# Clockwork preaching figure

**What it is**
- A key-wound table automaton in the manner of the 1880s: a Black woman preacher in bonnet, neckerchief, dress and apron stands at a pulpit on a box. She bows, turns her head and beats one arm, and holds up a small open book in the other hand.
- Her face is natural and composed. Many figures of that period were caricatures; ours must not be.

**Who it is for**
- Adult collectors, through specialist dealers who also repair clocks. A dealer must be able to take out the clockwork for cleaning without breaking a glued joint.

**Performance**
- Bow of at least 20°, head turn of at least 15° each way, arm beat of at least 30°.
- 40 to 90 beats a minute, about one a second on average, with slower bows and head turns.
- At least 2 minutes from one winding.
- Started and stopped by hand with less than 10 N.
- No damage from a hand that pushes her upright, or presses her down, with 5 N at the bonnet.

**Size and surroundings**
- For a display cabinet: within 130 mm wide, 190 mm deep and 300 mm high, key and controls included.
- No more than 700 g.
- Heated rooms, 30 to 70 % humidity, without binding.
- Wound with a No. 5 clock key (3.5 mm square), which dealers stock.
- Key and controls out of the audience's view. No battery.

**Volume and cost**
- 500 a year.
- Works cost below €400.

**Our shop**
- We make clocks and wooden toys.
- Dedicated tooling is limited to €8,000 for the whole product.
- Our stitchers sew plain seams; nobody here can gather and fit clothes.

The designer's answer:

## What the gestures ask of a spring

The bow and head turn are slow and the beat is fast. I set six beats to one bow: 60 beats and 10 bows a minute.

I allow 3 N mm for the weight of the beating arm and 6 N mm for the bowing figure. Both estimates need testing. The worst handling case is 5 N at the bonnet, 82 mm above the waist hinge: about 410 N mm, far above any working load. Working torque therefore sizes the spring, and handling sizes the linkage.

## Where the clockwork sits

The box is 90 x 130 mm outside. Inside it leaves 76 x 118 mm, and 73 mm of height.

| Choice | Taken | Rejected, and why |
|---|---|---|
| Movement | Plates upright, arbors across the box | Plates flat: the cams would push sideways, and each of three wires would need a bell crank to turn upward |
| Arm beat | Crank on an arbor six times faster than the cams | Six lobes on a 14 mm cam: 5 mm of lift in 3.7 mm of rim, a mean slope of 54° |
| Speed control | Fourth 6:1 stage, 34 mm fly | Fly one stage earlier: 6 times the torque at 1/6 of the speed needs a fly 216^(1/5) = 2.9 times larger, about 100 mm, in 73 mm of height |
| Pinions | Lanterns: wires in a drilled bobbin | Solid steel pinions: fine tooth cutting in steel, where drilling does the job |
| Clothes | Starched panels shaped on blocks | Gathered cloth: nobody here can fit it |

The winding square faces a keyhole in the figure's left wall, and the stop knob is at the rear. Neither shows from the front.

## Spring, train and fly

The mainspring is a bought loop-end strip, 8 x 0.35 x 1,500 mm. Its rate is 200,000 x 8 x 0.35³ / 12 x 2π / 1,500 = 24 N mm a turn. Used from ten turns down to five, it gives 240 to 120 N mm.

One turn of the great wheel gives six bows and 36 beats, so five turns give 30 bows and 180 beats. The arm needs 3 / 7.5 x 2.5 = 1 N mm at its crank, or 36 N mm at the spring. The bow adds about 8. The followers' return springs, up to about 9, and friction add about as much again or more: I estimate 84 to 117 N mm in all at the worst point of a turn, against 120 at the end of the run. That margin is thin.

The train is 60:10, then 48:8 three times: 1,296 to 1. The last three stages share one wheel and one bobbin design, a choice made for cost. Steel pivots run in reamed 1.2 mm brass plates, 25 mm apart.

The stop acts on the fly's drum, where the wound spring gives only 240 / 1,296 = 0.19 N mm. A blade pressing with about 1.3 N at 3 mm radius, with friction of 0.15, gives 0.6 N mm. The rod slides 8 mm. Its detent and both end stops are on one brass bush, so movement of the wood cannot change the travel.

## Three wires to a bowing body

- **Bow.** An eccentric of 5 mm lift rocks a follower. Its rod moves ±2.6 mm on a tail 12 mm behind the waist hinge: ±12.5°, or 25° in all.
- **Head.** A second eccentric, set 69° from the first, works a rod, a relay lever, a link and a bell crank. The crank's fork swings a ball on a 6.5 mm neck lever by 25° each way. A pin stops the head at 28°.
- **Arm.** A 2.5 mm crank works a 7.5 mm shoulder lever: 39° in all.

The head and arm wires each have a joint within about 0.2 mm, fore and aft, of the waist axis, so bowing hardly disturbs their stroke.

## Hands on the figure

The waist follower is open below. Pushed upright, she lifts it off its cam until the torso meets two studs, 3° past upright. A closed fork would carry that push into the train.

Pressed down with 5 N, she pulls her rod with 410 / 11.7 = 35 N. The cam overhangs its plate by 7.4 mm on a 2.45 mm pivot, so the arbor sees 36 x 7.4 / 1.44 = 185 N/mm², against about 400 at yield for drawn 11SMnPb30. Each rod is in two lengths, joined by a coupling that I estimate slips at 45 N. It also sets the rod's length and frees the figure from the movement.

The legs lean in from 55 mm apart at the deck to 25 mm at the hip, with a tie below the waist. Straight legs at hip width would land on the edge of the 26 mm opening for the wires.

## Materials and processes

| Family | Material | Process and what it asks |
|---|---|---|
| Box, pulpit | Walnut | Sawn and routed; rebates and raised fields locate the glue joints |
| Torso | Maple | Routed; brass bushes carry the shafts |
| Plates, wheels, fly | Brass C260 | Laser-cut; holes reamed, teeth milled, fly folded |
| Lantern bobbins, cam hub, fly drum | Brass C260 | Turned; ends staked over |
| Cams, crank, ratchet, bushes | Brass C360 | Turned or milled from bar |
| Arbors | 11SMnPb30 steel | Turned from both ends |
| Pillars, riveted studs, rivets | C10C steel | Turned; soft enough to rivet |
| Relay levers, followers, legs | DC01 steel, 1 mm; bell crank 2 mm | Laser-cut, folded where needed, tinned |
| Rods, links, arms | Spring steel wire | Bent; eyes closed before riveting |
| Head | Bakelite, painted | Pressed in two halves round a 15 mm hollow |
| Hands | CC754S brass, painted | Lost-wax cast; one shape serves both |
| Clothes | Cotton | 16 panels, starched on blocks, lapped and sewn |

The tooling limit rules out a blanking die for each sheet part, so the laser cuts them. The money goes on the head mould, one wax die for both hands, a felt punch and the cloth blocks.

Mainspring, key, glass eyes, chin cord, nuts, washers, clips, standard pins and screws are bought. There are no cables or hoses.

## Building and servicing her

1. Load each lantern with its wires, stake on its wheel or disc, and press it onto its arbor.
2. Stand the arbors in the far plate, add the clamped mainspring, lower the near plate and tighten four nuts. Fit fly, followers, cams and crank outside it.
3. Raise the movement into the glued box 6 mm to one side, slide the winding square into the keyhole, and screw it under the deck.
4. Build the figure between her legs and screw her down. A straight screwdriver reaches the foot screws through slots in the thighs.
5. Tighten the couplings and run her with only her sleeves on. Then sew on the other clothes, fit the stop, screw on the plinth and glue on the pulpit.

The owner drills the shelf and screws her down from below. Two 3 x 25 mm wood screws, not yet in the parts list, must be sent with her; they suit a shelf 18 to 20 mm thick. The plinth's holes are 7 mm deep, so another shelf needs another length.

For cleaning, the shelf screws are taken out, the plinth and stop come off, the couplings are loosened, four screws under the deck are taken out and the movement drops out. No glue is broken, but the skirt must be unpicked to reach the couplings. The arm coupling's screws face the glued pulpit, so they need a short bent key from the side.

## Check against the brief

| Target | Verdict |
|---|---|
| Size | Met: about 114 mm wide of 130 with key, 165 deep of 190 with the knob out, 270 high of 300 |
| 700 g | Met by estimate: 540 to 610 g; to be weighed |
| Bow 20° | To be tested dressed: the cam allows about 24° after play in two wire eyes, but only her weight and a light spring carry her forward against the stiffness of the clothes |
| Head 15° each way | Met: about 20° after play in four eyes |
| Arm 30° | To be tested dressed: about 34° after play, driven both ways, but the sewn sleeve takes some of a thin torque margin |
| 40 to 90 beats a minute | To be tested: estimated 80 wound, 48 run down |
| 2 minutes | To be tested: 180 beats last 2.25 minutes even at 80 a minute |
| Stop below 10 N | To be tested: estimated 6 N |
| 5 N at the bonnet | To be tested, with the box screwed to its shelf: pressed down, 35 N in the rod against an estimated 45 N slip; pushed upright, 410 / 8.2 = 50 N on the two studs. Unheld, missed: the toy tips at about 5.3 x 70 / 265 = 1.4 N. Two screws therefore come up through the shelf into the plinth, 100 mm apart. The one farther from the tipping edge takes (5 x 265 - 5.3 x 70) / 120 = 8 N, against about 108 x 0.55² x 3 x 5 = 490 N to pull a 3 mm screw 5 mm deep out of walnut, or perhaps half that with its tapered tip. On a shelf that can't be drilled, the miss remains open: a clamp for the plinth must be drawn, or the shop asked whether a drilled shelf can be a condition of sale |
| 30 to 70 % humidity | Torso met: built at 50 %, its 23.2 mm swells about 0.3 mm in 0.5 mm of play. Box joints to be tested, since the deck's grain must cross that of two walls; if they open, the deck has to be veneered plywood |
| No. 5 key, hidden controls, no battery | Met only with the key taken out after winding; left in, it stands 14.5 mm out beside the plinth, in view, so her instructions must say to remove it |
| Service without breaking glue | To be tried: no glued joint has to open to free the movement, but the skirt must be unpicked and the arm's coupling loosened behind the fixed pulpit |
| Natural face | To be judged on the first painted head |
| €400 | Not costed; repeated wheels and bobbins, laser-cut blanks and the shared hand serve it. Parts and labour at 500 a year must be added up before release |
| €8,000 tooling | Not shown: the head mould, wax die, felt punch and cloth blocks have to be quoted |

The weak spots are the torque margin at the end of a run and the play in the head's wires. Nothing halts the spring at five turns either, so she slows and may stop in mid-gesture. The torque has to be measured on a dressed figure, with a stronger spring if it falls short, and a stop work, not in the model yet, must end the run.

design.py (build123d, millimetres) builds the pieces and their assembly, and ends with product, the parts list, where each made piece names the folder of its shop programs. Its other words: bodies: what moves as one, the first standing still; joins: how the copies of a body hold; joints: a tree, each at 0 in the pose drawn; holds_by: the pair that keeps a setting, or hand, or load; loose: taken away before the rest moves; flexible: thin and springy; stops: copies that meet at the end of a range; loops: pins that close a linkage; couples: gears, screws, belts and cables; followers: pushed along until they touch; springs: their two ends; order: each copy with the way it comes from, and how far; show: about six seconds of the product at work; along: threaded on before the wire is fixed; pushed: stays until it is moved on; slings: cloth or cord fast to two bodies; bends: pressed aside as the other moves; in_place: wound, tied or threaded where it sits; yearly: how many are made in a year; spec: the ratings, loads, sizes and flows of such a product; drives: what moves each axis; tools: tool points with their payload. Part 1 of 3:

FILE: design.py
"""Clockwork preaching figure: a spring movement in a walnut box makes a dressed figure bow, turn her head and beat one arm."""

import math
from functools import cache

from build123d import *


# ---- Box and pulpit. The audience is at -y, the figure's left at +x.
BOX_W, BOX_D = 90, 130
PLINTH_H, PLINTH_OUT, PLINTH_LEDGE, PLINTH_FOOT, COVE_R = 8.5, 4.5, 1.5, 2.5, 8
WALL_TOP, DECK_Z, DECK_ROUND, BOX_CORNER = 84.5, 89.5, 3, 1
END_T, SIDE_T, SIDE_LIP = 6, 7, 6  # the sides are rebated down to their lips
DECK_TONGUE = 3
WOOD_FIT = 0.1
ROOM_X, ROOM_Y, CEILING = BOX_W / 2 - SIDE_T, BOX_D / 2 - END_T, WALL_TOP - DECK_TONGUE
WALL_H = WALL_TOP - PLINTH_H
DECK_SLOT_W, DECK_SLOT_L, DECK_SLOT_Y, DECK_SLOT_R = 26, 32, 24, 3.5
KEYHOLE_D = 9
PLINTH_SCREWS = [(sx * (BOX_W - SIDE_T) / 2, sy * 42) for sx in (-1, 1) for sy in (-1, 1)]
SHELF_SCREWS, SHELF_PILOT_D, SHELF_PILOT_L = [(0, -50), (0, 50)], 2, 7  # for 3 mm wood screws, up through the cabinet's shelf
SCREW_D, PILOT_D, SCREW_HOLE, PLINTH_SCREW_L, FOOT_SCREW_L, TAIL_SCREW_L = 2, 1.4, 2.2, 20, 6, 6
PULPIT_W, PULPIT_FRONT, PULPIT_BACK, PULPIT_H = 63, -47, 1, 69
PULPIT_T, PULPIT_LIP, PULPIT_FIELD = 4, 2.5, 2  # three panels round raised fields, open behind
FOOT_H, FOOT_OUT, FOOT_LEDGE, FOOT_STEP, FOOT_BEHIND = 7, 7, 2.5, 2, 2
DESK_T, DESK_OUT, DESK_NOSE, DESK_LEDGE, DESK_ROUND = 3.5, 5, 0.5, 2.3, 6
PULPIT_Z = DECK_Z + FOOT_H
DESK_Z = PULPIT_Z + PULPIT_H
BOOK_W, BOOK_D, BOOK_H, BOOK_COVER, BOOK_SQUARE, BOOK_SPINE_R, BOOK_AT = 23, 20, 8, 1, 0.4, 2, (21.5, -30)

# ---- Axes of the figure. Places in the torso are (u, w): behind the waist axis, and up the torso.
WAIST = (22, 188)
BOW, BOW_RANGE = 18, 25
HEAD_TURN = 25
SHOULDER = (5, 29)
NECK_U, CHEST_TOP = 0.5, 39.5
NECK_WASHER_T = 0.3
TORSO = Pos(0, *WAIST) * Rot(BOW, 0, 0)
HEAD = TORSO * Pos(0, NECK_U, CHEST_TOP + NECK_WASHER_T) * Rot(0, 0, -HEAD_TURN)
SHOULDER_AT = (TORSO * Pos(0, *SHOULDER)).position

# ---- Head: rows are (z, half width, front, back).
HEAD_ROWS = [(0, 3, -3, 3), (1, 5.3, -5.3, 5.3), (3, 6.5, -6.5, 6.5), (7, 6.7, -6.7, 7), (9.5, 7.2, -7.5, 7.5), (11.5, 8.2, -10.3, 8.5),
             (15, 10, -11.3, 10.3), (20, 11.7, -11.6, 12.3),
             (26, 12.3, -11.4, 13.2), (31, 11.5, -10.5, 12.4), (35, 8.8, -7.8, 9.5), (37.3, 5, -4.3, 5.4), (38, 2, -1.8, 2.2)]
FEATURES = {  # x, z, half width, half height, rise; mirrored about the middle
    "brow": (5, 29.2, 4, 1.4, 0.8), "eye hollow": (5, 26.6, 3, 1.8, -0.9), "lower lid": (5, 24.7, 2.4, 0.7, 0.5), "cheek": (6.3, 21.8, 3, 2.6, 1),
    "bridge": (0, 25, 1.5, 2.8, 1.1), "nose": (0, 21.9, 2, 1.6, 2.2), "nostril": (2.2, 21.1, 1.3, 1.1, 1),
    "lips": (0, 16.8, 3.6, 1.7, 0.9), "chin": (0, 12.3, 3.5, 1.8, 1)}
HEAD_STEP, HEAD_POINTS = 0.5, 96
MOUTH_W, MOUTH_H, MOUTH_Y, MOUTH_Z = 8.4, 0.6, -10.6, 16.8
EYE_W, EYE_H, EYE_T, EYE_X, EYE_Y, EYE_Z, EYE_SLANT = 4.2, 2.4, 1.3, 5, -8.3, 26.6, 12
HEAD_SOCKET, HEAD_KEY_FROM, HEAD_HOLLOW, HEAD_HOLLOW_Z = 12, 3, 7.5, 24.5  # pressed in two hollow halves

# ---- Hands: one casting for both, along x from its socket, the thumb toward +y. Rows are (x, half width, half thickness).
FOREARM_ROWS = [(0, 2.2, 1.8), (2, 2.9, 1.9), (6, 3.1, 1.8), (12, 2.7, 1.2), (17.5, 2.3, 1), (21, 3.7, 1.3), (24.5, 5, 1.4), (27, 4.8, 1), (28.5, 3.6, 0.5)]
FINGERS = [((24, 2.9), (33, 3.5)), ((24, 1), (34, 1.2)), ((24, -1), (33.5, -1.1)), ((23.5, -2.9), (31.5, -3.4)),
           ((21.5, 1.8), (30, 6.2))]  # root and tip; the last is the thumb
FINGER_D, HAND_SOCKET = 2.2, 5
RIGHT_HAND = Pos(-23.3, -4, 200.5) * Rot(0, 0, -78) * Rot(0, -16, 0) * Rot(90, 0, 0)
LEFT_HAND = Pos(25, 8.5, 215) * Rot(15, -3, 127) * Rot(0, -90, 0)
LEAF_W, LEAF_H, LEAF_T, LEAF_FOLD, LEAF_FROM, LEAF_SPINE = 7, 12.5, 1, 65, 28.5, -1.8

# ---- Clothes. Skirt, waistband, bodice and sleeves have lapped seams. Gathers are not sewn from the flat but shaped over a block
# Rows are (z, x0, x1, y0, y1, fullness, depth of the folds).
CLOTH, HEM_RISE, LAP, STITCH_LINE = 0.5, 0.25, 4, 1.5
SKIRT_ROWS = [(93, -35.3, 35.3, 7, 52, 2.6, -1.8), (115, -35, 35, 7, 50, 2.6, -1.8), (135, -33, 33, 7.5, 48, 2.5, -1.6),
              (160, -27, 27, 8, 45, 2.4, -1.5), (176, -22, 22, 9, 41.5, 2.4, -1.2),
              (184, -16.9, 16.9, 10, 38.6, 2.5, 0), (189, -15.5, 15.5, 10.8, 37.9, 2.5, 0)]
SKIRT_HEM, SKIRT_TOP, SKIRT_SEAM, SKIRT_FOLDS = 96.5, 185.5, 28, 13
APRON_ROWS = [(122, -38.5, 38.5, 5.5, 52, 2.6, 0.8), (135, -35.8, 35.8, 6, 50, 2.6, 0.9), (160, -28, 28, 6.5, 46, 2.4, 1.3),
              (174, -23.6, 23.6, 7.8, 43, 2.4, 1.8), (180.5, -21, 21, 8.3, 41, 2.4, 1.4),
              (184, -17.4, 17.4, 9.5, 38.5, 2.5, 0), (191, -16.4, 16.4, 9.9, 38.1, 2.5, 0)]
APRON = Pos(0, 35, 136) * Rot(11, 0, 0)  # the corner line of its hem, which dips toward the front
APRON_L, APRON_FOLDS, HEM_W = 52, 17, 3
BAND_ROWS = [(182, -18.3, 18.3, 8.6, 39.4, 2.5, 0), (187, -17.4, 17.4, 9.2, 38.8, 2.5, 0), (194, -16.5, 16.5, 9.6, 38.4, 2.5, 0)]
BAND_BOTTOM, BAND_TOP, BAND_SEAM = 184, 191.5, 24
BODICE_ROWS = [(-8, -15.2, 15.2, -10.1, 13.4, 2.6, 0), (0, -15.3, 15.3, -9.8, 14.9, 2.6, 0), (6, -15.9, 15.9, -9.9, 15.8, 2.6, -0.3),
               (11, -16.7, 16.7, -12, 16, 3, -1.2), (20, -16.6, 16.6, -12, 15, 3, -0.8),
               (29, -18.5, 18.5, -10.5, 14, 3, 0), (35, -16, 16, -8.5, 13, 3, 0), (42, -11, 11, -7.5, 11.5, 2.6, 0)]
BODICE_HALF, BODICE_FRONT_HEM, BODICE_BACK_HEM, BODICE_FOLDS = 16.9, 1, -2.5, 11
RIGHT_SLEEVE, LEFT_SLEEVE = Pos(SHOULDER_AT) * Rot(100, 0, 0), Pos(SHOULDER_AT) * Rot(33, 0, 0)
RIGHT_SLEEVE_ROWS = [(-5, -21, -16, -4, 2, 2, 0), (-4, -23, -14, -8, 5.5, 2.2, 0), (0, -25.5, -13, -13, 8, 2.4, -0.4),
                     (6, -27.5, -14, -18, 7.5, 2.5, -0.8), (13, -28.3, -17.4, -20.5, 6, 2.5, -0.9),
                     (21, -28.5, -17.4, -21.5, 5, 2.5, -0.6), (29, -29, -17.5, -18.5, 5, 2.3, 0), (36, -29.5, -17.5, -15.5, 6, 2.2, 0)]
LEFT_SLEEVE_ROWS = [(-14, 15, 19, -11, -6, 2, 0), (-12, 13.5, 21, -13, -2, 2.2, 0), (-7, 13.5, 25.5, -17, 2, 2.4, -0.3),
                    (-1, 13.8, 28, -21, 6, 2.5, -0.4), (5, 16.6, 28.8, -24.5, 6, 2.3, -0.3),
                    (10, 17.8, 29, -27, 4, 2.2, 0), (17, 18.4, 29, -30, 1.5, 2, 0)]
RIGHT_CUFF, LEFT_CUFF, SLEEVE_FOLDS, SLEEVE_SEAM, SLEEVE_LAP = 33.5, 13.5, 7, 21, 2
KERCHIEF_ROWS = [(20, -19, 19, -12.6, 16, 3, 0.5), (29, -19.2, 19.2, -11.2, 14.6, 3, 0.7), (35, -16.6, 16.6, -9.3, 13.6, 3, 0.7),
                 (40, -13.3, 13.3, -8.6, 12.6, 2.7, 0.4), (45, -10.6, 10.6, -8.5, 11, 2.2, 0),
                 (51, -9, 9, -8, 9.8, 2, 0)]
KERCHIEF_SLOPE, KERCHIEF_FROM, KERCHIEF_TO, KERCHIEF_CAPE, KERCHIEF_SEAM, KERCHIEF_FOLDS = 35, 20, 33.3, (36, 48), 1, 9
BONNET = Rot(90, 0, 0)  # its rows run from the crown to the brim
BONNET_ROWS = [(-16.8, -5, 5, 26, 38.5, 2.4, 0), (-15.6, -9, 9, 17, 41, 2.8, -0.3), (-11, -11.3, 11.3, 8, 41.4, 2.5, -0.4),
               (-3, -13.2, 13.2, 4.8, 40.6, 2.2, 0), (3, -13.8, 13.8, 5.3, 39.9, 2.1, 0),
               (10, -15, 15, 7, 40.6, 2, 0)]
BONNET_BRIM, BONNET_NECK, BONNET_FOLDS, RIBBON = 7, 9, 15, (-5, 3.5)
PAD_D, PAD_T, HIP_PAD, CHEST_PAD, ARM_PAD, HEAD_PAD = 9, 4, (20.8, 178.8), (1.5, 29.5), 0.6, (12.2, 28)  # felt, to which the clothes are sewn
TIE_D, TIE_END, TIE_MIDDLE = 3.6, (9, -8.3, 11.5), (0, -10.5, 7.6)

ORIGIN = (0, 0)


def polar(centre, r, angle):
    return centre[0] + r * math.cos(math.radians(angle)), centre[1] + r * math.sin(math.radians(angle))


def bearing(a, b):
    return math.degrees(math.atan2(b[1] - a[1], b[0] - a[0]))


def in_torso(u, w):
    return polar(WAIST, math.hypot(u, w), bearing(ORIGIN, (u, w)) + BOW)


def across(at, x=0, angle=0):
    """The place of a piece whose own z runs across the toy, through at = (y, z)."""
    return Plane.YZ.offset(x).location * Pos(*at) * Rot(0, 0, angle)


# ---- Shop sizes
SHEET, EASE = 1, 0.15
BEND_K = {1: 0.38, 2: 0.43}  # by the inside radius, in thicknesses
RUN, PRESS, SLIP = 0.05, 0.02, 0.1  # running play, interference, and room in a riveted or glued hole
LEAD_IN = 0.3  # on the ends of shafts and at the mouths of bores
RIM_OUT, RIM_H = 0.4, 0.4  # a riveted end, beyond its spigot and high
SET_SCREW, SET_PITCH, SET_SCREW_L, SHAFT_FLAT = 1.6, 0.35, 2, 0.3  # and the depth of the flat that it bears on

# ---- Movement
PLATE_L, PLATE_H, PLATE_T, PLATE_GAP, PLATE_BOTTOM, PLATE_R = 90, 62, 1.2, 25, 18.5, 3
NEAR_OUT = 7.2  # the cams and the fly are outside the near plate, the winding square outside the far one
NEAR_IN = NEAR_OUT + PLATE_T
FAR_IN = NEAR_IN + PLATE_GAP
FAR_OUT = FAR_IN + PLATE_T
PLATE_WINDOWS = [[(-40, 28), (-27, 24), (-27, 75), (-40, 70)], [(-17, 24), (35, 24), (33, 41), (26, 44), (11, 41), (-1, 50), (-17, 42)],
                 [(-17, 50), (-3, 62), (10, 56), (10, 75), (-3, 75), (-7, 69), (-17, 69)], [(20, 52), (29, 54), (40, 45), (40, 69), (34, 75), (20, 75)]]
END_PLAY = 0.2
PILLAR_Y, PILLAR_LOW, PILLAR_HIGH = 41, PLATE_BOTTOM + 4, PLATE_BOTTOM + PLATE_H - 5
PILLARS = [(y, z) for z in (PILLAR_LOW, PILLAR_HIGH) for y in (-PILLAR_Y, PILLAR_Y)]
PILLAR_D, PILLAR_SPIGOT, PILLAR_THREAD, PILLAR_PITCH, PILLAR_RELIEF, PILLAR_RELIEF_D = 4.5, 3, 2.5, 0.45, 0.8, 1.9
LOCK_T, NUT_H, THREAD_PAST = 0.5, 2, 0.5
FOOT_EYE, FOOT_FROM, FOOT_TO, FOOT_TAB, FOOT_SCREW_IN = 3.5, 6, 15, 9.5, 6
FOOT_SCREWS = [(x, s * (PILLAR_Y + (FOOT_FROM + FOOT_TO) / 2)) for x in (NEAR_OUT - SHEET + FOOT_SCREW_IN, FAR_OUT + SHEET - FOOT_SCREW_IN) for s in (-1, 1)]

# Train: each wheel drives the lantern pinion of the next arbor, 6 to 1; 1,296 turns of the fly to one of the spring.
GREAT_MESH = (0.7, 60, 10, 0.8, 1.1, 0.9)  # module, the wheel's teeth, the lantern's wires, their diameter, a tooth's thickness and its addendum
TRAIN_MESH = (0.6, 48, 8, 0.7, 0.82, 0.8)
DEDENDUM, FLANK_FROM, FLANK_KNEE = 0.65, 8, 24  # the two arcs of a flank begin where the lantern has rolled so far past the line of centres
WAYS = {"cam": 35, "crank": -35, "fourth": 8, "fly": -52}  # from the wheel that drives each arbor to its lantern
MESHES = {name: GREAT_MESH if name == "cam" else TRAIN_MESH for name in WAYS}
WINDING = (-22, 42)
ARBORS, place = {}, WINDING
for arbor, (module, teeth, wires, *_) in MESHES.items():
    ARBORS[arbor] = place = polar(place, module * (teeth + wires) / 2, WAYS[arbor])
GREAT_X, GREAT_T, WHEEL_T = 19, 1.2, 0.8
WHEEL_RIM, WHEEL_SPOKE, WHEEL_BOSS, WHEEL_SPOKES, WHEEL_SEAT = 1.6, 2, 4.2, 4, 3.8
SHROUD_T, SHROUD_RIM, WIRE_SUNK, CORE_CLEAR = 1.2, 0.6, 0.8, 0.15
LANTERN_GAP = {name: 4.8 if name == "cam" else 3.6 for name in MESHES}  # wide enough to lift a pivot out of the far plate while in mesh
WHEEL_STEP = {name: gap / 2 + SHROUD_T + WHEEL_T / 2 for name, gap in LANTERN_GAP.items()}
LANTERN_X = {name: GREAT_X + sum(list(WHEEL_STEP.values())[:k]) for k, name in enumerate(MESHES)}
SEAT_SIDE = {name: -1 if name == "fly" else 1 for name in MESHES}  # the side of each lantern on which its wheel, or the fly's disc, is staked
DRUM_D, DRUM_BORE, DRUM_FROM, DRUM_TO, DRUM_SPIGOT, DRUM_SCREW_X, DRUM_FLAT = 6, 1.6, 1.2, NEAR_OUT - 0.5, 3.2, 2.5, 0.6
ARBOR_SIZES = {  # body, the lantern's bore, the holes in the near and the far plate, and where the near pivot ends
    "cam": (4, 2.5, 2.5, 1.5, -1.9), "crank": (4, 2, 2.5, 1.2, -4.2), "fourth": (3, 2, 1.5, 1.2, NEAR_OUT - LEAD_IN), "fly": (3.5, 2, 2, 1.2, DRUM_TO)}

# Spring, winding arbor and click. The spring gives 24 N mm a turn: 240 wound, 120 five turns later.
SPRING_W, SPRING_T, SPRING_COILS, SPRING_PITCH, SPRING_X, WORKING_TURNS = 8, 0.35, 23, 0.5, 8.9, 5
SPRING_SEAT, FIRST_PITCH = 7, 1.2  # the second coil passes over the hook's head
HOOK_D, HOOK_SUNK, HOOK_NECK, HOOK_HEAD, HOOK_HEAD_T, HOOK_EYE = 2, 4, 0.5, 3, 0.4, 3.2
WINDING_NEAR, WINDING_FAR, WINDING_FLANGE, WINDING_FLANGE_T, GREAT_BORE, RATCHET_BORE = 3, 4.5, 9, 0.8, 6, 5.5
KEY_SQUARE, SQUARE_ROOT, SQUARE_TIP, SQUARE_L = 3.5, 3.45, 3.2, 8  # tapered, for a No. 5 clock key
SQUARE_X = FAR_OUT + 0.4
WAVE_T, WAVE_PRESS = 0.5, 0.08  # the gap for the tension washer, and how far it is pressed from each side
GUARD_AT, GUARD_D, GUARD_L = polar(WINDING, 18.2, WAYS["cam"]), 3, 7.5
RATCHET_R, RATCHET_ROOT, RATCHET_TEETH, RATCHET_T, RATCHET_FILLET, RATCHET_HOOK = 11, 9, 20, 1.5, 0.52, 1.2
CLICK_TIP_R, CLICK_DROP = 0.6, 0.3  # the tip falls in clear of the hooked tooth
RATCHET_X = GREAT_X + GREAT_T / 2 + RUN
CLICK_PIVOT, CLICK_KNEE, CLICK_KNEE_R, CLICK_HUB_R = (10, 11.5), (3.2, 12.8), 1.6, 3
CLICK_PIN, CLICK_SPIGOT, CLICK_HEAD, CLICK_PEG_ALONG = 3, 2.5, 4.5, 10
CLICK_WIRE, CLICK_WIRE_ROOT, CLICK_WIRE_CORNER, CLICK_WIRE_R = 0.6, (-13.5, -4), -11, 1.2  # it presses with 0.6 N
KEY_D, KEY_L, KEY_WING, KEY_WING_R, KEY_WING_T = 6, 22, 7, 6, 1.5

# Fly and stop. Pulled out, the knob bends a blade against the fly's drum with 1.3 N: 0.6 N mm of braking, against 0.19 from the spring.
FLY_SPAN, FLY_L, FLY_T, FLY_ARM, FLY_ROOT = 34, 20, 0.3, 6.4, 4
STOP_AT, STOP_D, STOP_TRAVEL, STOP_SPIGOT = (-34, 14), 4, 8, 2.5
STOP_BUSH_D, STOP_FLANGE, STOP_FLANGE_T, STOP_NOTCH_W, STOP_NOTCH_FLOOR = 6, 7, 1.5, 5, 1.1
BRAKE_T, BRAKE_W, BRAKE_FINGER, BRAKE_END, BRAKE_PAST, BRAKE_BEND, BRAKE_PLAY = 0.6, 7, (3.6, 6.2), 9.5, 3, 2, 0.7
BRAKE_Y = ARBORS["fly"][0] - DRUM_D / 2 + BRAKE_BEND - STOP_TRAVEL  # the blade's rear face while she runs
DETENT_Y, DETENT_R, DETENT_DEPTH = 43, 1.25, 0.5  # a groove for run and one for stop; 6 N on the knob lifts the leaf out of either
DETENT_T, DETENT_W, DETENT_BEND, DETENT_SLOPE, DETENT_TAIL, DETENT_FORK = 0.4, 7.6, 2, 45, 1.5, 2
KNOB_D, KNOB_OUT, KNOB_NECK, KNOB_SOCKET, INSERT_D, INSERT_L = 14, 15, 8, 10, 4.5, 8
KNOB_THREAD, KNOB_PITCH, KNOB_THREAD_L, KNOB_RELIEF, KNOB_RELIEF_D = 3, 0.5, 9, 0.8, 2.3

# Cams, followers and crank. Each cam is an eccentric of 5 lift under the prong of a rocking follower, which a spring keeps on it.
CAM_D, CAM_THROW, CAM_T, CAM_SEAT, CAM_FLAT, CAM_HUB_D, CAM_PIN, CAM_PIN_WALL, CAM_PLAY = 14, 2.5, 2, 4.5, 1.85, 8, 1, 0.2, 0.3
CAM_POSE = {"waist": 209, "head": 278}  # from the line to the stud; the head sweeps while she is upright, and back while she is bowed
FORK_ARM, FORK_SLOPE, ROD_ARM, SPRING_ARM, SPRING_EYE, SPRING_HOLE, PRONG_PAST = 18, 20, 18.7, 9, 1.7, 1.2, 3
PRONG_W = {"waist": 4.5, "head": 3.5}  # the waist's bears what its rod's coupling passes
STUD_AT, STUD_D, STUD_SPIGOT = polar(ARBORS["cam"], FORK_ARM, FORK_SLOPE), 3.5, 2.5
PIPE_D, PIPE_L, PIPE_SEAT, PIPE_NOSE, FOLLOWER_BOSS, FOLLOWER_NECK = 6, 4.2, 5, 0.7, 4, 6
POST_AT, POST_D, POST_NECK = (-10, 75), 3.5, 2
RETURN_D, RETURN_FREE, RETURN_WIRES = 3, 17, {"waist": (0.3, 38), "head": (0.25, 48)}  # wire and coils: 0.9 N and 0.3 N
CRANK_R, CRANK_D, CRANK_T, CRANK_POSE = 2.5, 9, 3, 24
CRANK_OUT = 0.8  # the arm's rod leans out so far to the crank, within the play of its eyes, and passes clear of the follower stud

# ---- Wires and levers up to the figure
ROD_D, LINK_D, EYE_BORE, EYE_WRAP = 1.2, 0.8, 2.1, 280
UPPER_ROD_L, ROD_GAP = 80, 2  # each rod is in two lengths; the coupling sets it 1.5 longer or shorter, and frees the figure from the movement
COUPLING_D, COUPLING_L, COUPLING_SCREW = 4.5, 12, 3.5
PIN_D, RIVET_SPIGOT, RIVET_HEAD, RIVET_HEAD_T, LEVER_END = 2, 1.5, 3.6, 0.5, 2.3
WIRE_OFF, WIRES_APART = 0.7, 1.1  # from a lever's face to the middle of its wire, and on to a second wire
RELAY_X = 6  # the inner faces of the relay levers and the shoulder lever
FIRST_WIRE, SECOND_WIRE = RELAY_X - WIRE_OFF, RELAY_X - WIRE_OFF - WIRES_APART
HEAD_FOLLOWER_X = FIRST_WIRE - WIRE_OFF - SHEET
FOLLOWER_X = {"waist": HEAD_FOLLOWER_X - PIPE_L - SLIP, "head": HEAD_FOLLOWER_X}
ROD_PLANE = {"waist": FOLLOWER_X["waist"] - WIRE_OFF, "head": FIRST_WIRE, "arm": -SECOND_WIRE}
ROD_FOOT_X = ROD_PLANE | {"arm": ROD_PLANE["arm"] - CRANK_OUT}
LINK_PLANE = {"head": SECOND_WIRE, "arm": -FIRST_WIRE}
RELAY_L, RELAY_AT, RELAY_STUD_D = 8.4, (WAIST[0] + 8.2, WAIST[1]), 3.2
TAIL_R, TAIL_FOLD, TAIL_TOP, TAIL_HALF, TAIL_DEPTH, TAIL_RELIEF, TAIL_SCREWS = 12, (4.5, 10.5), 18.5, 13, 4.7, 1, [(-10.6, 15), (10.6, 15)]
BELL_AT, BELL_T, BELL_ARM, BELL_ARM_ANGLE, FORK_L, FORK_W, FORK_ROOT, FORK_PLAY = (NECK_U, 14.5), 2, 6.6, -22, 8.8, 6.2, 6, 0.2
BELL_X = SECOND_WIRE + WIRE_OFF
NECK_ARM, NECK_BALL, NECK_STEM, NECK_BODY, NECK_BODY_L = 6.5, 3, 1.6, 5.5, 5.6
NECK_STOP, NECK_PIN_R, NECK_PIN_D, NECK_PIN_L, NECK_PIN_OUT = 28, 4.5, 2, 10, 3.5  # at either stop the ball's middle is 0.8 inside the fork
SHOULDER_ARM, SHOULDER_ARM_ANGLE, SHOULDER_HUB, SHOULDER_SPIGOT = 7.5, 177.5, 6, 3.5
FOLLOWER_CLIP, RELAY_CLIP = (2.3, 6, 0.6), (1.5, 4, 0.4)  # the clips' groove, outside and thickness
CLIP_PAST = {FOLLOWER_CLIP: 0.9, RELAY_CLIP: 1.2}  # the stud beyond each
SHAFT_D, SHAFT_HOLE, WIRE_BEND_R, BUSH_D, BUSH_HOLE, BUSH_L = 2, 2.1, 3, 2.95, 3, 4
STUD_ROOT, STUD_FLANGE = 2.5, 4.5  # of the waist's and the bell crank's pivots

# Torso and legs, but for the foot of the legs
CHEEK_IN, CHEEK_OUT, CHEEK_END, TORSO_HALF, TORSO_FRONT, TORSO_BACK = 7.6, 11.6, 4, 14, -5, 9.5
CHEST_BOTTOM, CHEST_HALF, SHOULDER_TOP, WINDOW_HALF, WINDOW_R, SLOT_IN, SLOT_TOP = 24, 8, 34, 10, 2.1, 3.5, 34
CHEEK_FLARE, WINDOW_FLARE, CHEEK_TAPER = (8, 14), (17.2, 21), 12
LEAN_BACK, LEDGE_R = 3, 3.1  # so far past upright, a ledge on each cheek meets the relay's stud
LEDGE_W = RELAY_STUD_D / 2 + (RELAY_AT[0] - WAIST[0]) * math.sin(math.radians(LEAN_BACK))
NECK_LEVER_W = CHEST_BOTTOM - END_PLAY - NECK_BODY / 2
ARM_MORTISE, ARM_ROOT = 9, 7  # the left arm's wire is bent forward inside the torso, and can't turn
PIVOT_FLANGE_T, BELL_STUD_SUNK = 0.5, 5
WAIST_PLAY = 0.5  # between the legs, the torso has room to swell across its grain
LEG_OUT, LEG_TOP_IN, LEG_LEAN, LEG_KNEE_Z, LEG_FOOT = 28.5, CHEEK_OUT + PIVOT_FLANGE_T + WAIST_PLAY / 2, 14, 103, 10
LEG_Y, LEG_W, LEG_NARROW, LEG_TAPER, LEG_TOP_Y, LEG_TIE_AT = 32.5, 17, 12, 36, 26, (28.5, 178)
LEG_SCREWS = [(sx * (LEG_OUT - 6), LEG_Y + sy * 5) for sx in (-1, 1) for sy in (-1, 1)]
DRIVER_SLOT_W, DRIVER_SLOT_L = 4, 20  # in the thigh, over each screw of the foot, for a straight screwdriver
LEG_POST_D, LEG_POST_L, LEG_POST_SUNK = 3, 18, 5  # a bright post on the front edge of each leg
LEG_POSTS = [(sx * (LEG_OUT - SHEET / 2), LEG_Y - (LEG_W + LEG_POST_D) / 2) for sx in (-1, 1)]


CAMS = {name: polar(ARBORS["cam"], CAM_THROW, FORK_SLOPE + angle) for name, angle in CAM_POSE.items()}
ROCK = {name: bearing(centre, STUD_AT) - FORK_SLOPE for name, centre in CAMS.items()}
ROD_FOOT = {name: polar(STUD_AT, ROD_ARM, ROCK[name]) for name in CAMS} | {"arm": polar(ARBORS["crank"], CRANK_R, CRANK_POSE)}
RELAY_RISE = {"head": CAM_THROW * ROD_ARM / FORK_ARM, "arm": CRANK_R * math.sin(math.radians(CRANK_POSE))}
RELAY_ANGLE = {name: 180 - math.degrees(math.asin(rise / RELAY_L)) for name, rise in RELAY_RISE.items()}
TAIL_PIN = polar(ORIGIN, TAIL_R, -BOW_RANGE / 2)
ROD_TOP = {name: polar(RELAY_AT, RELAY_L, angle) for name, angle in RELAY_ANGLE.items()} | {"waist": in_torso(*TAIL_PIN)}
BALL_U = NECK_U - NECK_ARM * math.sin(math.radians(HEAD_TURN))
BELL_POSE = bearing(BELL_AT, (BALL_U, NECK_LEVER_W)) - 90
LINK_TOP = {"head": in_torso(*polar(BELL_AT, BELL_ARM, BELL_ARM_ANGLE + BELL_POSE)), "arm": in_torso(*polar(SHOULDER, SHOULDER_ARM, SHOULDER_ARM_ANGLE))}
SPRING_HOOK = {name: polar(STUD_AT, SPRING_ARM, ROCK[name] + 90) for name in CAMS}


# ---- Ways of building that several pieces share
def block(x0, x1, y0, y1, z0, z1):
    return Solid.make_box(x1 - x0, y1 - y0, z1 - z0, Plane((x0, y0, z0)))


def eased(rows, count):
    """Rows at even steps, on curves that pass through the given ones and never overshoot them."""
    steps = [math.hypot(b[0] - a[0], max(abs(v - u) for u, v in zip(a[1:5], b[1:5]))) for a, b in zip(rows, rows[1:])]
    rates = [[(v - u) / h for u, v in zip(a, b)] for a, b, h in zip(rows, rows[1:], steps)]
    slopes = [rates[0], *([2 * p * q / (p + q) if p * q > 0 else 0 for p, q in zip(a, b)] for a, b in zip(rates, rates[1:])), rates[-1]]
    out = []
    for i in range(count):
        s, k = i * sum(steps) / (count - 1), 0
        while k < len(steps) - 1 and s > steps[k]:
            s, k = s - steps[k], k + 1
        t, h = s / steps[k], steps[k]
        out.append([(1 + 2 * t) * (1 - t) ** 2 * a + t * (1 - t) ** 2 * h * p + t * t * (3 - 2 * t) * b + t * t * (t - 1) * h * q
                    for a, b, p, q in zip(rows[k], rows[k + 1], slopes[k], slopes[k + 1])])
    return out


def closed_curve(points):
    return Wire([Edge.make_spline(points, periodic=True, parameters=list(range(len(points) + 1)))])


def dress_form(rows, folds=0, grow=0.0):
    """The smooth solid through rows, with so many folds round it, grown or shrunk all over."""
    grid, count = [], max(36, 5 * folds)
    for z, x0, x1, y0, y1, full, depth in eased(rows, 14):
        grid.append([])
        for j in range(count):
            turn = math.tau * j / count + 1.4
            c, s = math.cos(turn), math.sin(turn)
            reach = (abs(c) ** full + abs(s) ** full) ** (-1 / full)
            fold = depth * (1 + math.sin(folds * turn + math.sin(3 * turn))) / 2
            grid[-1].append(Vector((x0 + x1) / 2 + ((x1 - x0) / 2 * reach + fold) * c, (y0 + y1) / 2 + ((y1 - y0) / 2 * reach + fold) * s, z))
    rings = []
    for k, ring in enumerate(grid):
        below, above = grid[max(k - 1, 0)], grid[min(k + 1, len(grid) - 1)]
        normals = [(ring[(j + 1) % count] - ring[j - 1]).cross(above[j] - below[j]).normalized() for j in range(count)]
        lift = -1 if k == 0 else sum(n.Z for n in normals) / count
        flat = [Vector(n.X, n.Y) for n in normals]
        rings.append(closed_curve([p + (f * ((1 - n.Z * lift) / f.length**2) + Vector(0, 0, lift)) * grow for p, n, f in zip(ring, normals, flat)]))
    return Solid.make_loft(rings)


def blocked(rows, folds, grow, hem):
    """A form, with the slight rise of the hem where it lies inside the solid hem."""
    form = dress_form(rows, folds, grow)
    return form.fuse(dress_form(rows, folds, grow + HEM_RISE) & hem) if hem else form


def panel_form(name, grow=0.0):
    """The outside of a cloth panel before it is trimmed; less the cloth's thickness, its block."""
    rows, folds, layer, frame, _, hem = PANELS[name]
    return blocked(rows, folds, layer + grow, hem and frame * hem).transform_shape(Matrix(frame.inverse().wrapped.Transformation()))


def panel(name):
    """One thickness of cloth over its block, trimmed."""
    with BuildPart() as cloth:
        add(panel_form(name))
        add(block(*PANELS[name][4]), mode=Mode.INTERSECT)
        add(panel_form(name, -CLOTH), mode=Mode.SUBTRACT)
    return cloth.part


def moulded_board(half_w, front, back, profile):
    """A board whose front and side edges follow profile, a face in (outward, z); with back None, all four do."""
    rear = -front if back is None else back
    with BuildPart() as board:
        with BuildSketch(Plane.XZ):
            with Locations((half_w, 0)):
                add(profile)
            add(Face.make_rect(half_w, profile.bounding_box().max.Y).moved(Pos(half_w / 2, profile.bounding_box().max.Y / 2)))
            mirror(about=Plane.YZ)
        extrude(amount=BOX_D, both=True)
        with BuildSketch(Plane.YZ):
            with Locations((front, 0)):
                add(profile.mirror(Plane.YZ))
            add(Face.make_rect(rear - front, profile.bounding_box().max.Y).moved(Pos((front + rear) / 2, profile.bounding_box().max.Y / 2)))
            if back is None:
                mirror(about=Plane.YZ)
        extrude(amount=BOX_D, both=True, mode=Mode.INTERSECT)
    return board.part


def cove(out, ledge, step, high):
    """An upright step, a hollow, and a flat ledge on top."""
    with BuildSketch() as profile:
        with BuildLine():
            Polyline((ledge, high), (0, high), (0, 0), (out, 0), (out, step))
            RadiusArc((out, step), (ledge, high), COVE_R)
        make_face()
    return profile.sketch


def stepped(start, *steps, bore=0, ease=EASE, mouth=0):
    """A turned piece along z from start; each step is (diameter, where it ends). Its ends are chamfered by ease, one size or (low, high);
    the bore has a lead-in at the high end if mouth is 1, at the low end if it is -1."""
    with BuildPart() as piece:
        for (_, low), (d, high) in zip([(0, start), *steps], steps):
            with Locations((0, 0, low)):
                Cylinder(d / 2, high - low, align=(Align.CENTER, Align.CENTER, Align.MIN))
        for end, size in zip((0, -1), ease if isinstance(ease, tuple) else (ease, ease)):
            if size:
                chamfer(piece.edges().filter_by(GeomType.CIRCLE).group_by(Axis.Z)[end], size)
        if bore:
            with Locations((0, 0, start)):
                Hole(bore / 2)
        if mouth:
            chamfer(piece.edges().filter_by(GeomType.CIRCLE).group_by(Axis.Z)[-1 if mouth > 0 else 0].sort_by(SortBy.RADIUS)[0], LEAD_IN)
    return piece.part


def turned(points):
    with BuildPart() as piece:
        with BuildSketch(Plane.XZ):
            Polygon(*points, align=None)
        revolve(axis=Axis.Z)
    return piece.part


def bar(*circles):
    """The outline of a lever: each (place, radius) is joined to the next by their common tangents."""
    with BuildSketch() as lever:
        for (a, ra), (b, rb) in zip(circles, circles[1:]):
            way, spread = bearing(a, b), math.degrees(math.acos((ra - rb) / math.dist(a, b)))
            Polygon(polar(a, ra, way - spread), polar(b, rb, way - spread), polar(b, rb, way + spread), polar(a, ra, way + spread), align=None)
        for at, r in circles:
            with Locations(at):
                Circle(r)
    return lever.sketch


def cut_sheet(outline, thickness, holes=()):
    """A flat piece, with round holes given as (place, diameter)."""
    with BuildPart() as piece:
        extrude(outline, thickness, dir=(0, 0, 1))
        for at, d in holes:
            with Locations(at):
                Hole(d / 2)
    return piece.part


def allowance(angle, thickness, radius=1):
    return math.radians(abs(angle)) * thickness * (radius + BEND_K[radius])


def folded(blank, thickness, base, bends, radius=1):
    """Bends a flat piece, with an inside radius of so many thicknesses. A bend is (from, to, angle), with the flange on its left; the outermost comes first."""
    for a, b, angle in bends:
        line, width = Pos(*a) * Rot(0, 0, bearing(a, b)), allowance(angle, thickness, radius)
        zone = line * block(0, math.dist(a, b), -width / 2, width / 2, 0, thickness)
        parts = blank.cut(zone).solids()
        held = min(parts, key=lambda part: part.distance_to((*base, 0)))
        hinge = line * Pos(0, -width / 2, thickness * (1 + radius if angle > 0 else -radius))
        root = line * Pos(math.dist(a, b) / 2, -width / 2, thickness / 2) * Rot(90, 0, 0) * Face.make_rect(math.dist(a, b), thickness)
        axis = Axis(hinge.position, Plane(hinge).x_dir * (1 if angle > 0 else -1))
        swing = hinge * Rot(angle, 0, 0) * Pos(0, -width, 0) * hinge.inverse()
        with BuildPart() as piece:
            add([held, Solid.revolve(root, abs(angle), axis), *[swing * part for part in parts if part is not held]])
        blank = piece.part
    return blank


def bent_sheet(blank, thickness, radius=1):
    outline, holes, base, bends = blank
    return folded(cut_sheet(outline, thickness, holes), thickness, base, bends, radius)


def bent_wire(points, d, radius):
    with BuildPart() as wire:
        with BuildLine() as path:
            FilletPolyline(*points, radius=radius)
        with BuildSketch(Plane(points[0], z_dir=Vector(points[1]) - Vector(points[0]))):
            Circle(d / 2)
        sweep(path=path.line)
    return wire.part


def eyed_wire(length, d, eyes=2):
    """A straight wire, length along x from the middle of a closed eye to its end, or to the middle of a second eye."""
    r = (EYE_BORE + d) / 2
    with BuildPart() as wire:
        with BuildSketch(Plane.YZ) as section:
            with Locations((-r, 0)):
                Circle(d / 2)
        extrude(amount=length)
        revolve(section.sketch, Axis((0, 0, 0), (0, 0, -1)), EYE_WRAP)
        if eyes == 2:
            revolve(section.sketch.moved(Pos(length)), Axis((length, 0, 0), (0, 0, 1)), EYE_WRAP)
    return wire.part


def tooth_gap(module, teeth, wires, wire, tooth, addendum):
    """The edges from one tooth's tip, round the gap on +x, to the same corner of the next. The flanks are epicycloidal:
    they keep half a wire from the path of a wire's middle, so the lantern turns evenly and is driven past the line of centres only."""
    pitch, lantern = module * teeth / 2, module * wires / 2
    play = math.degrees((math.pi * module - tooth - wire) / 2 / pitch)

    def flank(roll):
        turn = play + roll * wires / teeth
        middle = polar(polar(ORIGIN, pitch + lantern, turn), -lantern, turn + roll)
        return polar(middle, wire / 2, bearing(middle, polar(ORIGIN, pitch, turn)))

    last = next(k / 10 for k in range(10 * FLANK_KNEE, 900) if math.hypot(*flank(k / 10)) >= pitch + addendum)
    up = [flank(roll) for roll in (FLANK_FROM, (FLANK_FROM + FLANK_KNEE) / 2, FLANK_KNEE, (FLANK_KNEE + last) / 2, last)]
    points = [*[(x, -y) for x, y in up[::-1]], (pitch - DEDENDUM, 0), *up]
    following = polar(ORIGIN, math.hypot(*points[0]), bearing(ORIGIN, points[0]) + 360 / teeth)
    return [*[Edge.make_three_point_arc(*points[k:k + 3]) for k in range(0, 10, 2)], Edge.make_line(points[-1], following)]


def toothed(mesh):
    gap, teeth = tooth_gap(*mesh), mesh[1]
    return Face(Wire([edge.rotate(Axis.Z, 360 * k / teeth) for k in range(teeth) for edge in gap]))


# ---- Box and pulpit
def make_plinth():
    with BuildPart() as plinth:
        add(moulded_board(BOX_W / 2, -BOX_D / 2, None, cove(PLINTH_OUT, PLINTH_LEDGE, PLINTH_FOOT, PLINTH_H)))
        with Locations(*[Pos(x, y) * Rot(180, 0, 0) for x, y in PLINTH_SCREWS]):
            CounterSinkHole(SCREW_HOLE / 2, SCREW_D, counter_sink_angle=90)
        with Locations(*[Pos(x, y) * Rot(180, 0, 0) for x, y in SHELF_SCREWS]):
            Hole(SHELF_PILOT_D / 2, SHELF_PILOT_L)
    return plinth.part


def side_wall(keyhole):
    """x runs along the box, y up, z inward."""
    with BuildPart() as wall:
        Box(BOX_D, WALL_H, SIDE_LIP, align=(Align.CENTER, Align.MIN, Align.MIN))
        fillet(wall.edges().filter_by(Axis.Y).group_by(Axis.Z)[0], BOX_CORNER)
        Box(2 * ROOM_Y, WALL_H, SIDE_T, align=(Align.CENTER, Align.MIN, Align.MIN))
        with Locations(*[Pos(y, 0, SIDE_T / 2) * Rot(90, 0, 0) for x, y in PLINTH_SCREWS if x > 0]):
            Hole(PILOT_D / 2, PLINTH_SCREW_L - PLINTH_H + 1)
        if keyhole:
            with Locations((-WINDING[0], WINDING[1] - PLINTH_H)):
                Hole(KEYHOLE_D / 2)
    return wall.part


def make_right_wall():
    return side_wall(False)


def make_left_wall():
    return side_wall(True)


def make_front_wall():
    with BuildPart() as wall:
        Box(BOX_W - 2 * SIDE_LIP, WALL_H, END_T, align=(Align.CENTER, Align.MIN, Align.MIN))
    return wall.part


def make_rear_wall():
    with BuildPart() as wall:
        add(make_front_wall())
        with Locations((STOP_AT[0], STOP_AT[1] - PLINTH_H)):  # for the stop rod's bush
            Hole(STOP_BUSH_D / 2)
    return wall.part


def make_deck():
    """z = 0 is its top."""
    with BuildPart() as deck:
        Box(BOX_W, BOX_D, DECK_Z - WALL_TOP, align=(Align.CENTER, Align.CENTER, Align.MAX))
        fillet(deck.edges().group_by(Axis.Z)[-1], DECK_ROUND)
        with BuildSketch():
            RectangleRounded(BOX_W, BOX_D, BOX_CORNER)
        extrude(amount=DECK_Z, both=True, mode=Mode.INTERSECT)
        Box(2 * ROOM_X - WOOD_FIT, 2 * ROOM_Y - WOOD_FIT, DECK_Z - CEILING, align=(Align.CENTER, Align.CENTER, Align.MAX))
        with BuildSketch():
            with Locations((0, DECK_SLOT_Y)):
                RectangleRounded(DECK_SLOT_W, DECK_SLOT_L, DECK_SLOT_R)
        extrude(amount=CEILING - DECK_Z, mode=Mode.SUBTRACT)
        with Locations(*LEG_SCREWS):
            Hole(PILOT_D / 2, FOOT_SCREW_L - SHEET)
        with Locations(*LEG_POSTS):
            Hole((LEG_POST_D + SLIP) / 2, LEG_POST_SUNK + 0.5)
        with Locations(*[(x, y, CEILING - DECK_Z) for x, y in FOOT_SCREWS]):
            Hole(PILOT_D / 2, FOOT_SCREW_L - SHEET)
    return deck.part


FIELD = (-PULPIT_W / 2 + PULPIT_T + WOOD_FIT / 2, PULPIT_W / 2 - PULPIT_T - WOOD_FIT / 2, PULPIT_FRONT + PULPIT_T + WOOD_FIT / 2, PULPIT_BACK)


def make_pulpit_foot():
    with BuildPart() as foot:
        add(moulded_board(PULPIT_W / 2, PULPIT_FRONT, PULPIT_BACK + FOOT_BEHIND, cove(FOOT_OUT, FOOT_LEDGE, FOOT_STEP, FOOT_H)))
        add(block(*FIELD, FOOT_H, FOOT_H + PULPIT_FIELD))
    return foot.part


def thumb_mould():
    with BuildSketch() as profile:
        with BuildLine():
            Polyline((DESK_LEDGE, DESK_T), (0, DESK_T), (0, 0), (DESK_OUT, 0), (DESK_OUT, DESK_NOSE))
            RadiusArc((DESK_OUT, DESK_NOSE), (DESK_LEDGE, DESK_T), -DESK_ROUND)
        make_face()
    return profile.sketch


def make_pulpit_top():
    with BuildPart() as top:
        add(moulded_board(PULPIT_W / 2, PULPIT_FRONT, PULPIT_BACK, thumb_mould()))
        add(block(*FIELD, -PULPIT_FIELD, 0))
    return top.part


def make_pulpit_front():
    """y runs up the grain, z inward; it is rebated for the sides."""
    with BuildPart() as front:
        Box(PULPIT_W, PULPIT_H, PULPIT_LIP, align=(Align.CENTER, Align.MIN, Align.MIN))
        Box(PULPIT_W - 2 * PULPIT_T, PULPIT_H, PULPIT_T, align=(Align.CENTER, Align.MIN, Align.MIN))
    return front.part


def make_pulpit_side():
    with BuildPart() as side:
        Box(PULPIT_BACK - PULPIT_FRONT - PULPIT_LIP, PULPIT_H, PULPIT_T, align=Align.MIN)
    return side.part


def make_closed_book():
    with BuildPart() as book:
        Box(BOOK_W, BOOK_D, BOOK_H, align=(Align.CENTER, Align.CENTER, Align.MIN))
        fillet(book.edges().filter_by(Axis.X).group_by(Axis.Y)[-1], BOOK_SPINE_R)
        with BuildSketch(Plane.XY.offset(BOOK_COVER)):  # the pages lie back between the covers
            Rectangle(BOOK_W, BOOK_D)
            with Locations((0, BOOK_SQUARE)):
                Rectangle(BOOK_W - 2 * BOOK_SQUARE, BOOK_D, mode=Mode.SUBTRACT)
        extrude(amount=BOOK_H - 2 * BOOK_COVER, mode=Mode.SUBTRACT)
    return book.part


# ---- Head and hands
EYES = [Pos(side * EYE_X, EYE_Y, EYE_Z) * Rot(0, 0, side * EYE_SLANT) * Rot(90, 0, 0) for side in (-1, 1)]


def ovals(wide, high, *rows):
    """A loft through like ellipses; rows are (z, size)."""
    with BuildPart() as solid:
        for z, size in rows:
            with BuildSketch(Plane.XY.offset(z)):
                Ellipse(size * wide / 2, size * high / 2)
        loft()
    return solid.part


@cache
def head_as_pressed():
    rings = []
    for z, half, front, back in eased(HEAD_ROWS, round(HEAD_ROWS[-1][0] / HEAD_STEP)):
        points = []
        for j in range(HEAD_POINTS):
            turn = math.tau * j / HEAD_POINTS
            turn += 0.5 * math.sin(turn)  # the points crowd toward the face
            x, y = half * math.sin(turn), math.cos(turn) * (back if math.cos(turn) > 0 else -front)
            if y < 0:
                rise = sum(high * math.exp(-((x - at) / wide) ** 2 - ((z - level) / tall) ** 2)
                           for aside, level, wide, tall, high in FEATURES.values() for at in {aside, -aside})
                y -= rise * min(1, -2 * math.cos(turn))
            points.append(Vector(x, y, z))
        rings.append(closed_curve(points))
    with BuildPart() as head:
        add(Solid.make_loft(rings))
        for eye in EYES:
            add(eye * ovals(EYE_W, EYE_H, (0, 1), (4, 1.5)), mode=Mode.SUBTRACT)
        add(Pos(0, MOUTH_Y, MOUTH_Z) * Rot(90, 0, 0) * ovals(MOUTH_W, MOUTH_H, (0, 1), (4, 1.8)), mode=Mode.SUBTRACT)
    return head.part


def head_room():
    """What the core of the mould leaves free: the hollow, and the socket, with a flat toward the face, for the neck spindle."""
    with BuildPart() as room:
        with Locations(Pos(0, 0, HEAD_SOCKET) * Rot(0, 0, 90)):
            Cylinder(SHAFT_HOLE / 2, HEAD_SOCKET + 1, align=(Align.CENTER, Align.CENTER, Align.MAX))
        add(block(-SHAFT_D, SHAFT_D, -SHAFT_D, SHAFT_FLAT - SHAFT_HOLE / 2, HEAD_KEY_FROM, HEAD_SOCKET), mode=Mode.SUBTRACT)
        with Locations(Pos(0, 0, HEAD_HOLLOW_Z) * Rot(90, 0, 0)):
            Sphere(HEAD_HOLLOW)
    return room.part


@cache
def head_outside():
    """A notch under the nape takes the torso's stop pin."""
    half, reach = NECK_STOP + math.degrees(math.asin(NECK_PIN_D / 2 / NECK_PIN_R)), NECK_PIN_R - NECK_PIN_D / 2 - 0.3
    with BuildPart() as head:
        add(head_as_pressed())
        with BuildSketch(Plane.XY.offset(NECK_PIN_OUT)):
            Polygon(ORIGIN, polar(ORIGIN, 20, 90 - half), polar(ORIGIN, 20, 90 + half), align=None)
            Circle(reach, mode=Mode.SUBTRACT)
        extrude(amount=-2 * NECK_PIN_OUT, mode=Mode.SUBTRACT)
    return head.part


def head_half(keep):
    with BuildPart() as half:
        add(head_outside())
        split(bisect_by=Plane.XZ, keep=keep)
        add(head_room(), mode=Mode.SUBTRACT)
    return half.part


def make_front_of_head():
    return head_half(Keep.TOP)


def make_back_of_head():
    return head_half(Keep.BOTTOM)


def make_eye():
    return ovals(EYE_W, EYE_H, (0, 0.98), (EYE_T / 2, 0.95), (EYE_T * 0.85, 0.65), (EYE_T, 0.25))

@cache
def hand_as_cast():
    with BuildPart() as hand:
        for x, wide, thick in eased(FOREARM_ROWS, 16):
            with BuildSketch(Plane.YZ.offset(x)):
                Ellipse(thick, wide, rotation=90)
        loft()
        for root, tip in FINGERS:
            with Locations(Pos(*root) * Rot(0, 0, bearing(root, tip))):
                add(finger(math.dist(root, tip)))
    return hand.part


def finger(length):
    with BuildPart() as rod:
        with BuildSketch():
            with Locations((length / 2, 0)):
                SlotCenterToCenter(length, FINGER_D)
            split(bisect_by=Plane.XZ)
        revolve(axis=Axis.X)
    return rod.part.rotate(Axis.X, 90)


def make_hand():
    with BuildPart() as hand:
        add(hand_as_cast())
        with Locations(Rot(0, -90, 0)):
            Hole(SHAFT_HOLE / 2, HAND_SOCKET)
    return hand.part


def open_book_blank():
    """The first leaf lies on +x from the spine."""
    width = allowance(LEAF_FOLD, LEAF_T)
    with BuildSketch() as blank:
        Rectangle(2 * LEAF_W + width, LEAF_H, align=(Align.CENTER, Align.MIN))
        fillet(blank.vertices(), LEAF_T / 2)
    return blank.sketch, [], (LEAF_W / 2, LEAF_H / 2), [((0, 0), (0, LEAF_H), LEAF_FOLD)]


def make_open_book():
    return bent_sheet(open_book_blank(), LEAF_T)


# ---- Clothes. A panel: its form's rows and folds, its layer, the frame it is trimmed in, the trim, and its hem.
FAR = 60
FLAT = Location()
RIGHT_LAP, LEFT_LAP = Rot(0, KERCHIEF_SLOPE, 0), Rot(0, -KERCHIEF_SLOPE, 0)
SEAM_U = SHOULDER[0]


def hem_below(z):
    return block(-FAR, FAR, -FAR, FAR, z - 20, z)


def hem_above(z):
    return block(-FAR, FAR, -FAR, FAR, z, z + 20)


APRON_HEM = block(-FAR, FAR, -FAR, 4, -4, APRON_L - 9) - block(-FAR, FAR, -FAR, -HEM_W, HEM_W, FAR)
BAND_HEM, RIGHT_HEM, LEFT_HEM = hem_below(BAND_BOTTOM + STITCH_LINE), hem_above(RIGHT_CUFF - HEM_W), hem_above(LEFT_CUFF - HEM_W)
PANELS = {
    "Skirt front": (SKIRT_ROWS, SKIRT_FOLDS, 0, FLAT, (-FAR, FAR, -FAR, SKIRT_SEAM + LAP, SKIRT_HEM, SKIRT_TOP), hem_below(SKIRT_HEM + HEM_W)),
    "Skirt back": (SKIRT_ROWS, SKIRT_FOLDS, CLOTH, FLAT, (-FAR, FAR, SKIRT_SEAM, FAR, SKIRT_HEM, SKIRT_TOP), hem_below(SKIRT_HEM + HEM_W)),
    "Apron": (APRON_ROWS, APRON_FOLDS, 0, APRON, (-FAR, FAR, -FAR, 0, 0, APRON_L), APRON_HEM),
    "Waistband": (BAND_ROWS, 0, 0, FLAT, (-FAR, FAR, -FAR, BAND_SEAM + LAP, BAND_BOTTOM, BAND_TOP), BAND_HEM),
    "Waistband back": (BAND_ROWS, 0, CLOTH, FLAT, (-FAR, FAR, BAND_SEAM, FAR, BAND_BOTTOM, BAND_TOP), BAND_HEM),
    "Bodice front": (BODICE_ROWS, BODICE_FOLDS, 0, FLAT, (-BODICE_HALF, BODICE_HALF, -FAR, SEAM_U, BODICE_FRONT_HEM, CHEST_TOP), None),
    "Bodice back": (BODICE_ROWS, BODICE_FOLDS, CLOTH, FLAT, (-BODICE_HALF, BODICE_HALF, SEAM_U - LAP, FAR, BODICE_BACK_HEM, CHEST_TOP), None),
    "Right sleeve": (RIGHT_SLEEVE_ROWS, SLEEVE_FOLDS, 0, FLAT, (-FAR, -SLEEVE_SEAM, -FAR, FAR, -FAR, RIGHT_CUFF), RIGHT_HEM),
    "Right undersleeve": (RIGHT_SLEEVE_ROWS, SLEEVE_FOLDS, -CLOTH, FLAT, (-SLEEVE_SEAM - SLEEVE_LAP, -BODICE_HALF, -FAR, FAR, -FAR, RIGHT_CUFF), RIGHT_HEM),
    "Left sleeve": (LEFT_SLEEVE_ROWS, SLEEVE_FOLDS, 0, FLAT, (SLEEVE_SEAM, FAR, -FAR, FAR, -FAR, LEFT_CUFF), LEFT_HEM),
    "Left undersleeve": (LEFT_SLEEVE_ROWS, SLEEVE_FOLDS, -CLOTH, FLAT, (BODICE_HALF, SLEEVE_SEAM + SLEEVE_LAP, -FAR, FAR, -FAR, LEFT_CUFF), LEFT_HEM),
    "Kerchief left lap": (KERCHIEF_ROWS, KERCHIEF_FOLDS, 0, LEFT_LAP, (15, FAR, -FAR, KERCHIEF_SEAM, KERCHIEF_FROM, KERCHIEF_TO), None),
    "Kerchief right lap": (KERCHIEF_ROWS, KERCHIEF_FOLDS, CLOTH, RIGHT_LAP, (-FAR, -10, -FAR, KERCHIEF_SEAM, KERCHIEF_FROM, KERCHIEF_TO), None),
    "Kerchief cape": (KERCHIEF_ROWS, KERCHIEF_FOLDS, CLOTH, FLAT, (-FAR, FAR, KERCHIEF_SEAM, FAR, *KERCHIEF_CAPE), None),
    "Bonnet": (BONNET_ROWS, BONNET_FOLDS, 0, FLAT, (-FAR, FAR, BONNET_NECK, FAR, -FAR, BONNET_BRIM), hem_above(BONNET_BRIM - 2)),
    "Bonnet ribbon": (BONNET_ROWS, BONNET_FOLDS, CLOTH, FLAT, (-FAR, FAR, BONNET_NECK + 3, FAR, *RIBBON), hem_above(RIBBON[1] - STITCH_LINE)),
}


def make_skirt_front():
    return panel("Skirt front")


def make_skirt_back():
    return panel("Skirt back")


def make_apron():
    return panel("Apron")


def make_waistband():
    return panel("Waistband")


def make_waistband_back():
    return panel("Waistband back")


def make_bodice_front():
    return panel("Bodice front")


def make_bodice_back():
    return panel("Bodice back")


def make_right_sleeve():
    return panel("Right sleeve")


def make_right_undersleeve():
    return panel("Right undersleeve")


def make_left_sleeve():
    return panel("Left sleeve")


def make_left_undersleeve():
    return panel("Left undersleeve")


def make_kerchief_left_lap():
    return panel("Kerchief left lap")


def make_kerchief_right_lap():
    return panel("Kerchief right lap")


def make_kerchief_cape():
    return panel("Kerchief cape")


def make_bonnet():
    return panel("Bonnet")


def make_bonnet_ribbon():
    return panel("Bonnet ribbon")


def make_felt_pad():
    return stepped(0, (PAD_D, PAD_T), ease=0)


def make_chin_tie():
    with BuildPart() as tie:
        with BuildLine() as path:
            ThreePointArc(TIE_END, TIE_MIDDLE, (-TIE_END[0], *TIE_END[1:]))
        with BuildSketch(Plane(path.line @ 0, z_dir=path.line % 0)):
            Circle(TIE_D / 2)
        sweep()
    return tie.part


# ---- Movement: frame
def plate(holes):
    with BuildSketch() as windows:
        for corners in PLATE_WINDOWS:
            Polygon(*corners, align=None)
        fillet(windows.vertices(), PLATE_R)
    with BuildSketch() as outline:
        with Locations((0, PLATE_BOTTOM + PLATE_H / 2)):
            RectangleRounded(PLATE_L, PLATE_H, PLATE_R)
        add(windows.sketch, mode=Mode.SUBTRACT)
    return cut_sheet(outline.sketch, PLATE_T, [(at, PILLAR_SPIGOT) for at in PILLARS] + holes)


NEAR_PIVOTS = [(WINDING, WINDING_NEAR), *[(ARBORS[name], sizes[2]) for name, sizes in ARBOR_SIZES.items()]]


def make_near_plate():
    """It is lowered onto all the pivots at once, so their holes are countersunk on the inside."""
    with BuildPart() as near:
        add(plate([*NEAR_PIVOTS, (STUD_AT, STUD_SPIGOT), (POST_AT, STUD_SPIGOT), (GUARD_AT, PIN_D)]))
        for at, d in NEAR_PIVOTS:
            with Locations((*at, PLATE_T)):
                CounterSinkHole(d / 2, d / 2 + LEAD_IN, counter_sink_angle=90)
    return near.part


def make_far_plate():
    return plate([(WINDING, WINDING_FAR), *[(ARBORS[name], sizes[3]) for name, sizes in ARBOR_SIZES.items()]])


def pillar(gap, grip):
    """Riveted into one plate, at z = 0; the other, gap further on, is held by a nut on a wave washer."""
    seat = gap + grip + LOCK_T
    with BuildPart() as piece:
        add(riveted(PILLAR_SPIGOT, grip, (PILLAR_D, gap), (PILLAR_SPIGOT - RUN, seat - PILLAR_RELIEF), (PILLAR_RELIEF_D, seat),
                    (PILLAR_THREAD, seat + NUT_H)))
        with Locations((0, 0, seat + NUT_H - EASE)):
            Cone(PILLAR_THREAD / 2, PILLAR_RELIEF_D / 2, THREAD_PAST, align=(Align.CENTER, Align.CENTER, Align.MIN))
    return piece.part


def make_lower_pillar():
    return pillar(PLATE_GAP, PLATE_T)


def make_upper_pillar():
    """It also takes a foot at each end."""
    return pillar(PLATE_GAP, PLATE_T + SHEET)


def foot_blank(hand):
    """The pillar's hole is the origin; the tab folds in under the deck."""
    start, width = CEILING - PILLAR_HIGH - 2 * SHEET, allowance(90, SHEET)
    tab = start + width - 2 * SHEET
    with BuildSketch() as blank:
        Polygon((-FOOT_EYE, -FOOT_EYE), (FOOT_TO, -FOOT_EYE), (FOOT_TO, tab + FOOT_TAB), (FOOT_FROM, tab + FOOT_TAB), (FOOT_FROM, start - 0.8),
                (-FOOT_EYE, start - 0.8), align=None)
        fillet([v for v in blank.vertices() if not (v.X == FOOT_FROM and v.Y < start)], 1.5)
    line = sorted(hand * x for x in (FOOT_FROM, FOOT_TO))
    holes = [(ORIGIN, PILLAR_SPIGOT + SLIP), ((sum(line) / 2, tab + FOOT_SCREW_IN), SCREW_HOLE)]
    return blank.sketch if hand > 0 else blank.sketch.mirror(Plane.YZ), holes, (hand * FOOT_FROM,
        0), [((line[0], start + width / 2), (line[1], start + width / 2), 90)]


def make_right_foot():
    return bent_sheet(foot_blank(1), SHEET)


def make_left_foot():
    return bent_sheet(foot_blank(-1), SHEET)


def riveted(spigot, grip, *steps, tip=EASE):
    """A stud whose spigot, from z = 0 down through grip, is riveted over."""
    return stepped(-grip - RIM_H, (spigot + 2 * RIM_OUT, -grip), (spigot - RUN, 0), *steps, ease=(EASE, tip))


def clipped(d, to, clip):
    """The last steps of a stud: its pin, and the groove for a DIN 6799 clip."""
    groove, _, thickness = clip
    return (d - RUN, to), (groove, to + thickness + RUN), (d - RUN, to + thickness + CLIP_PAST[clip])


def make_guard_pin():
    return riveted(PIN_D, PLATE_T, (GUARD_D, GUARD_L), tip=LEAD_IN)
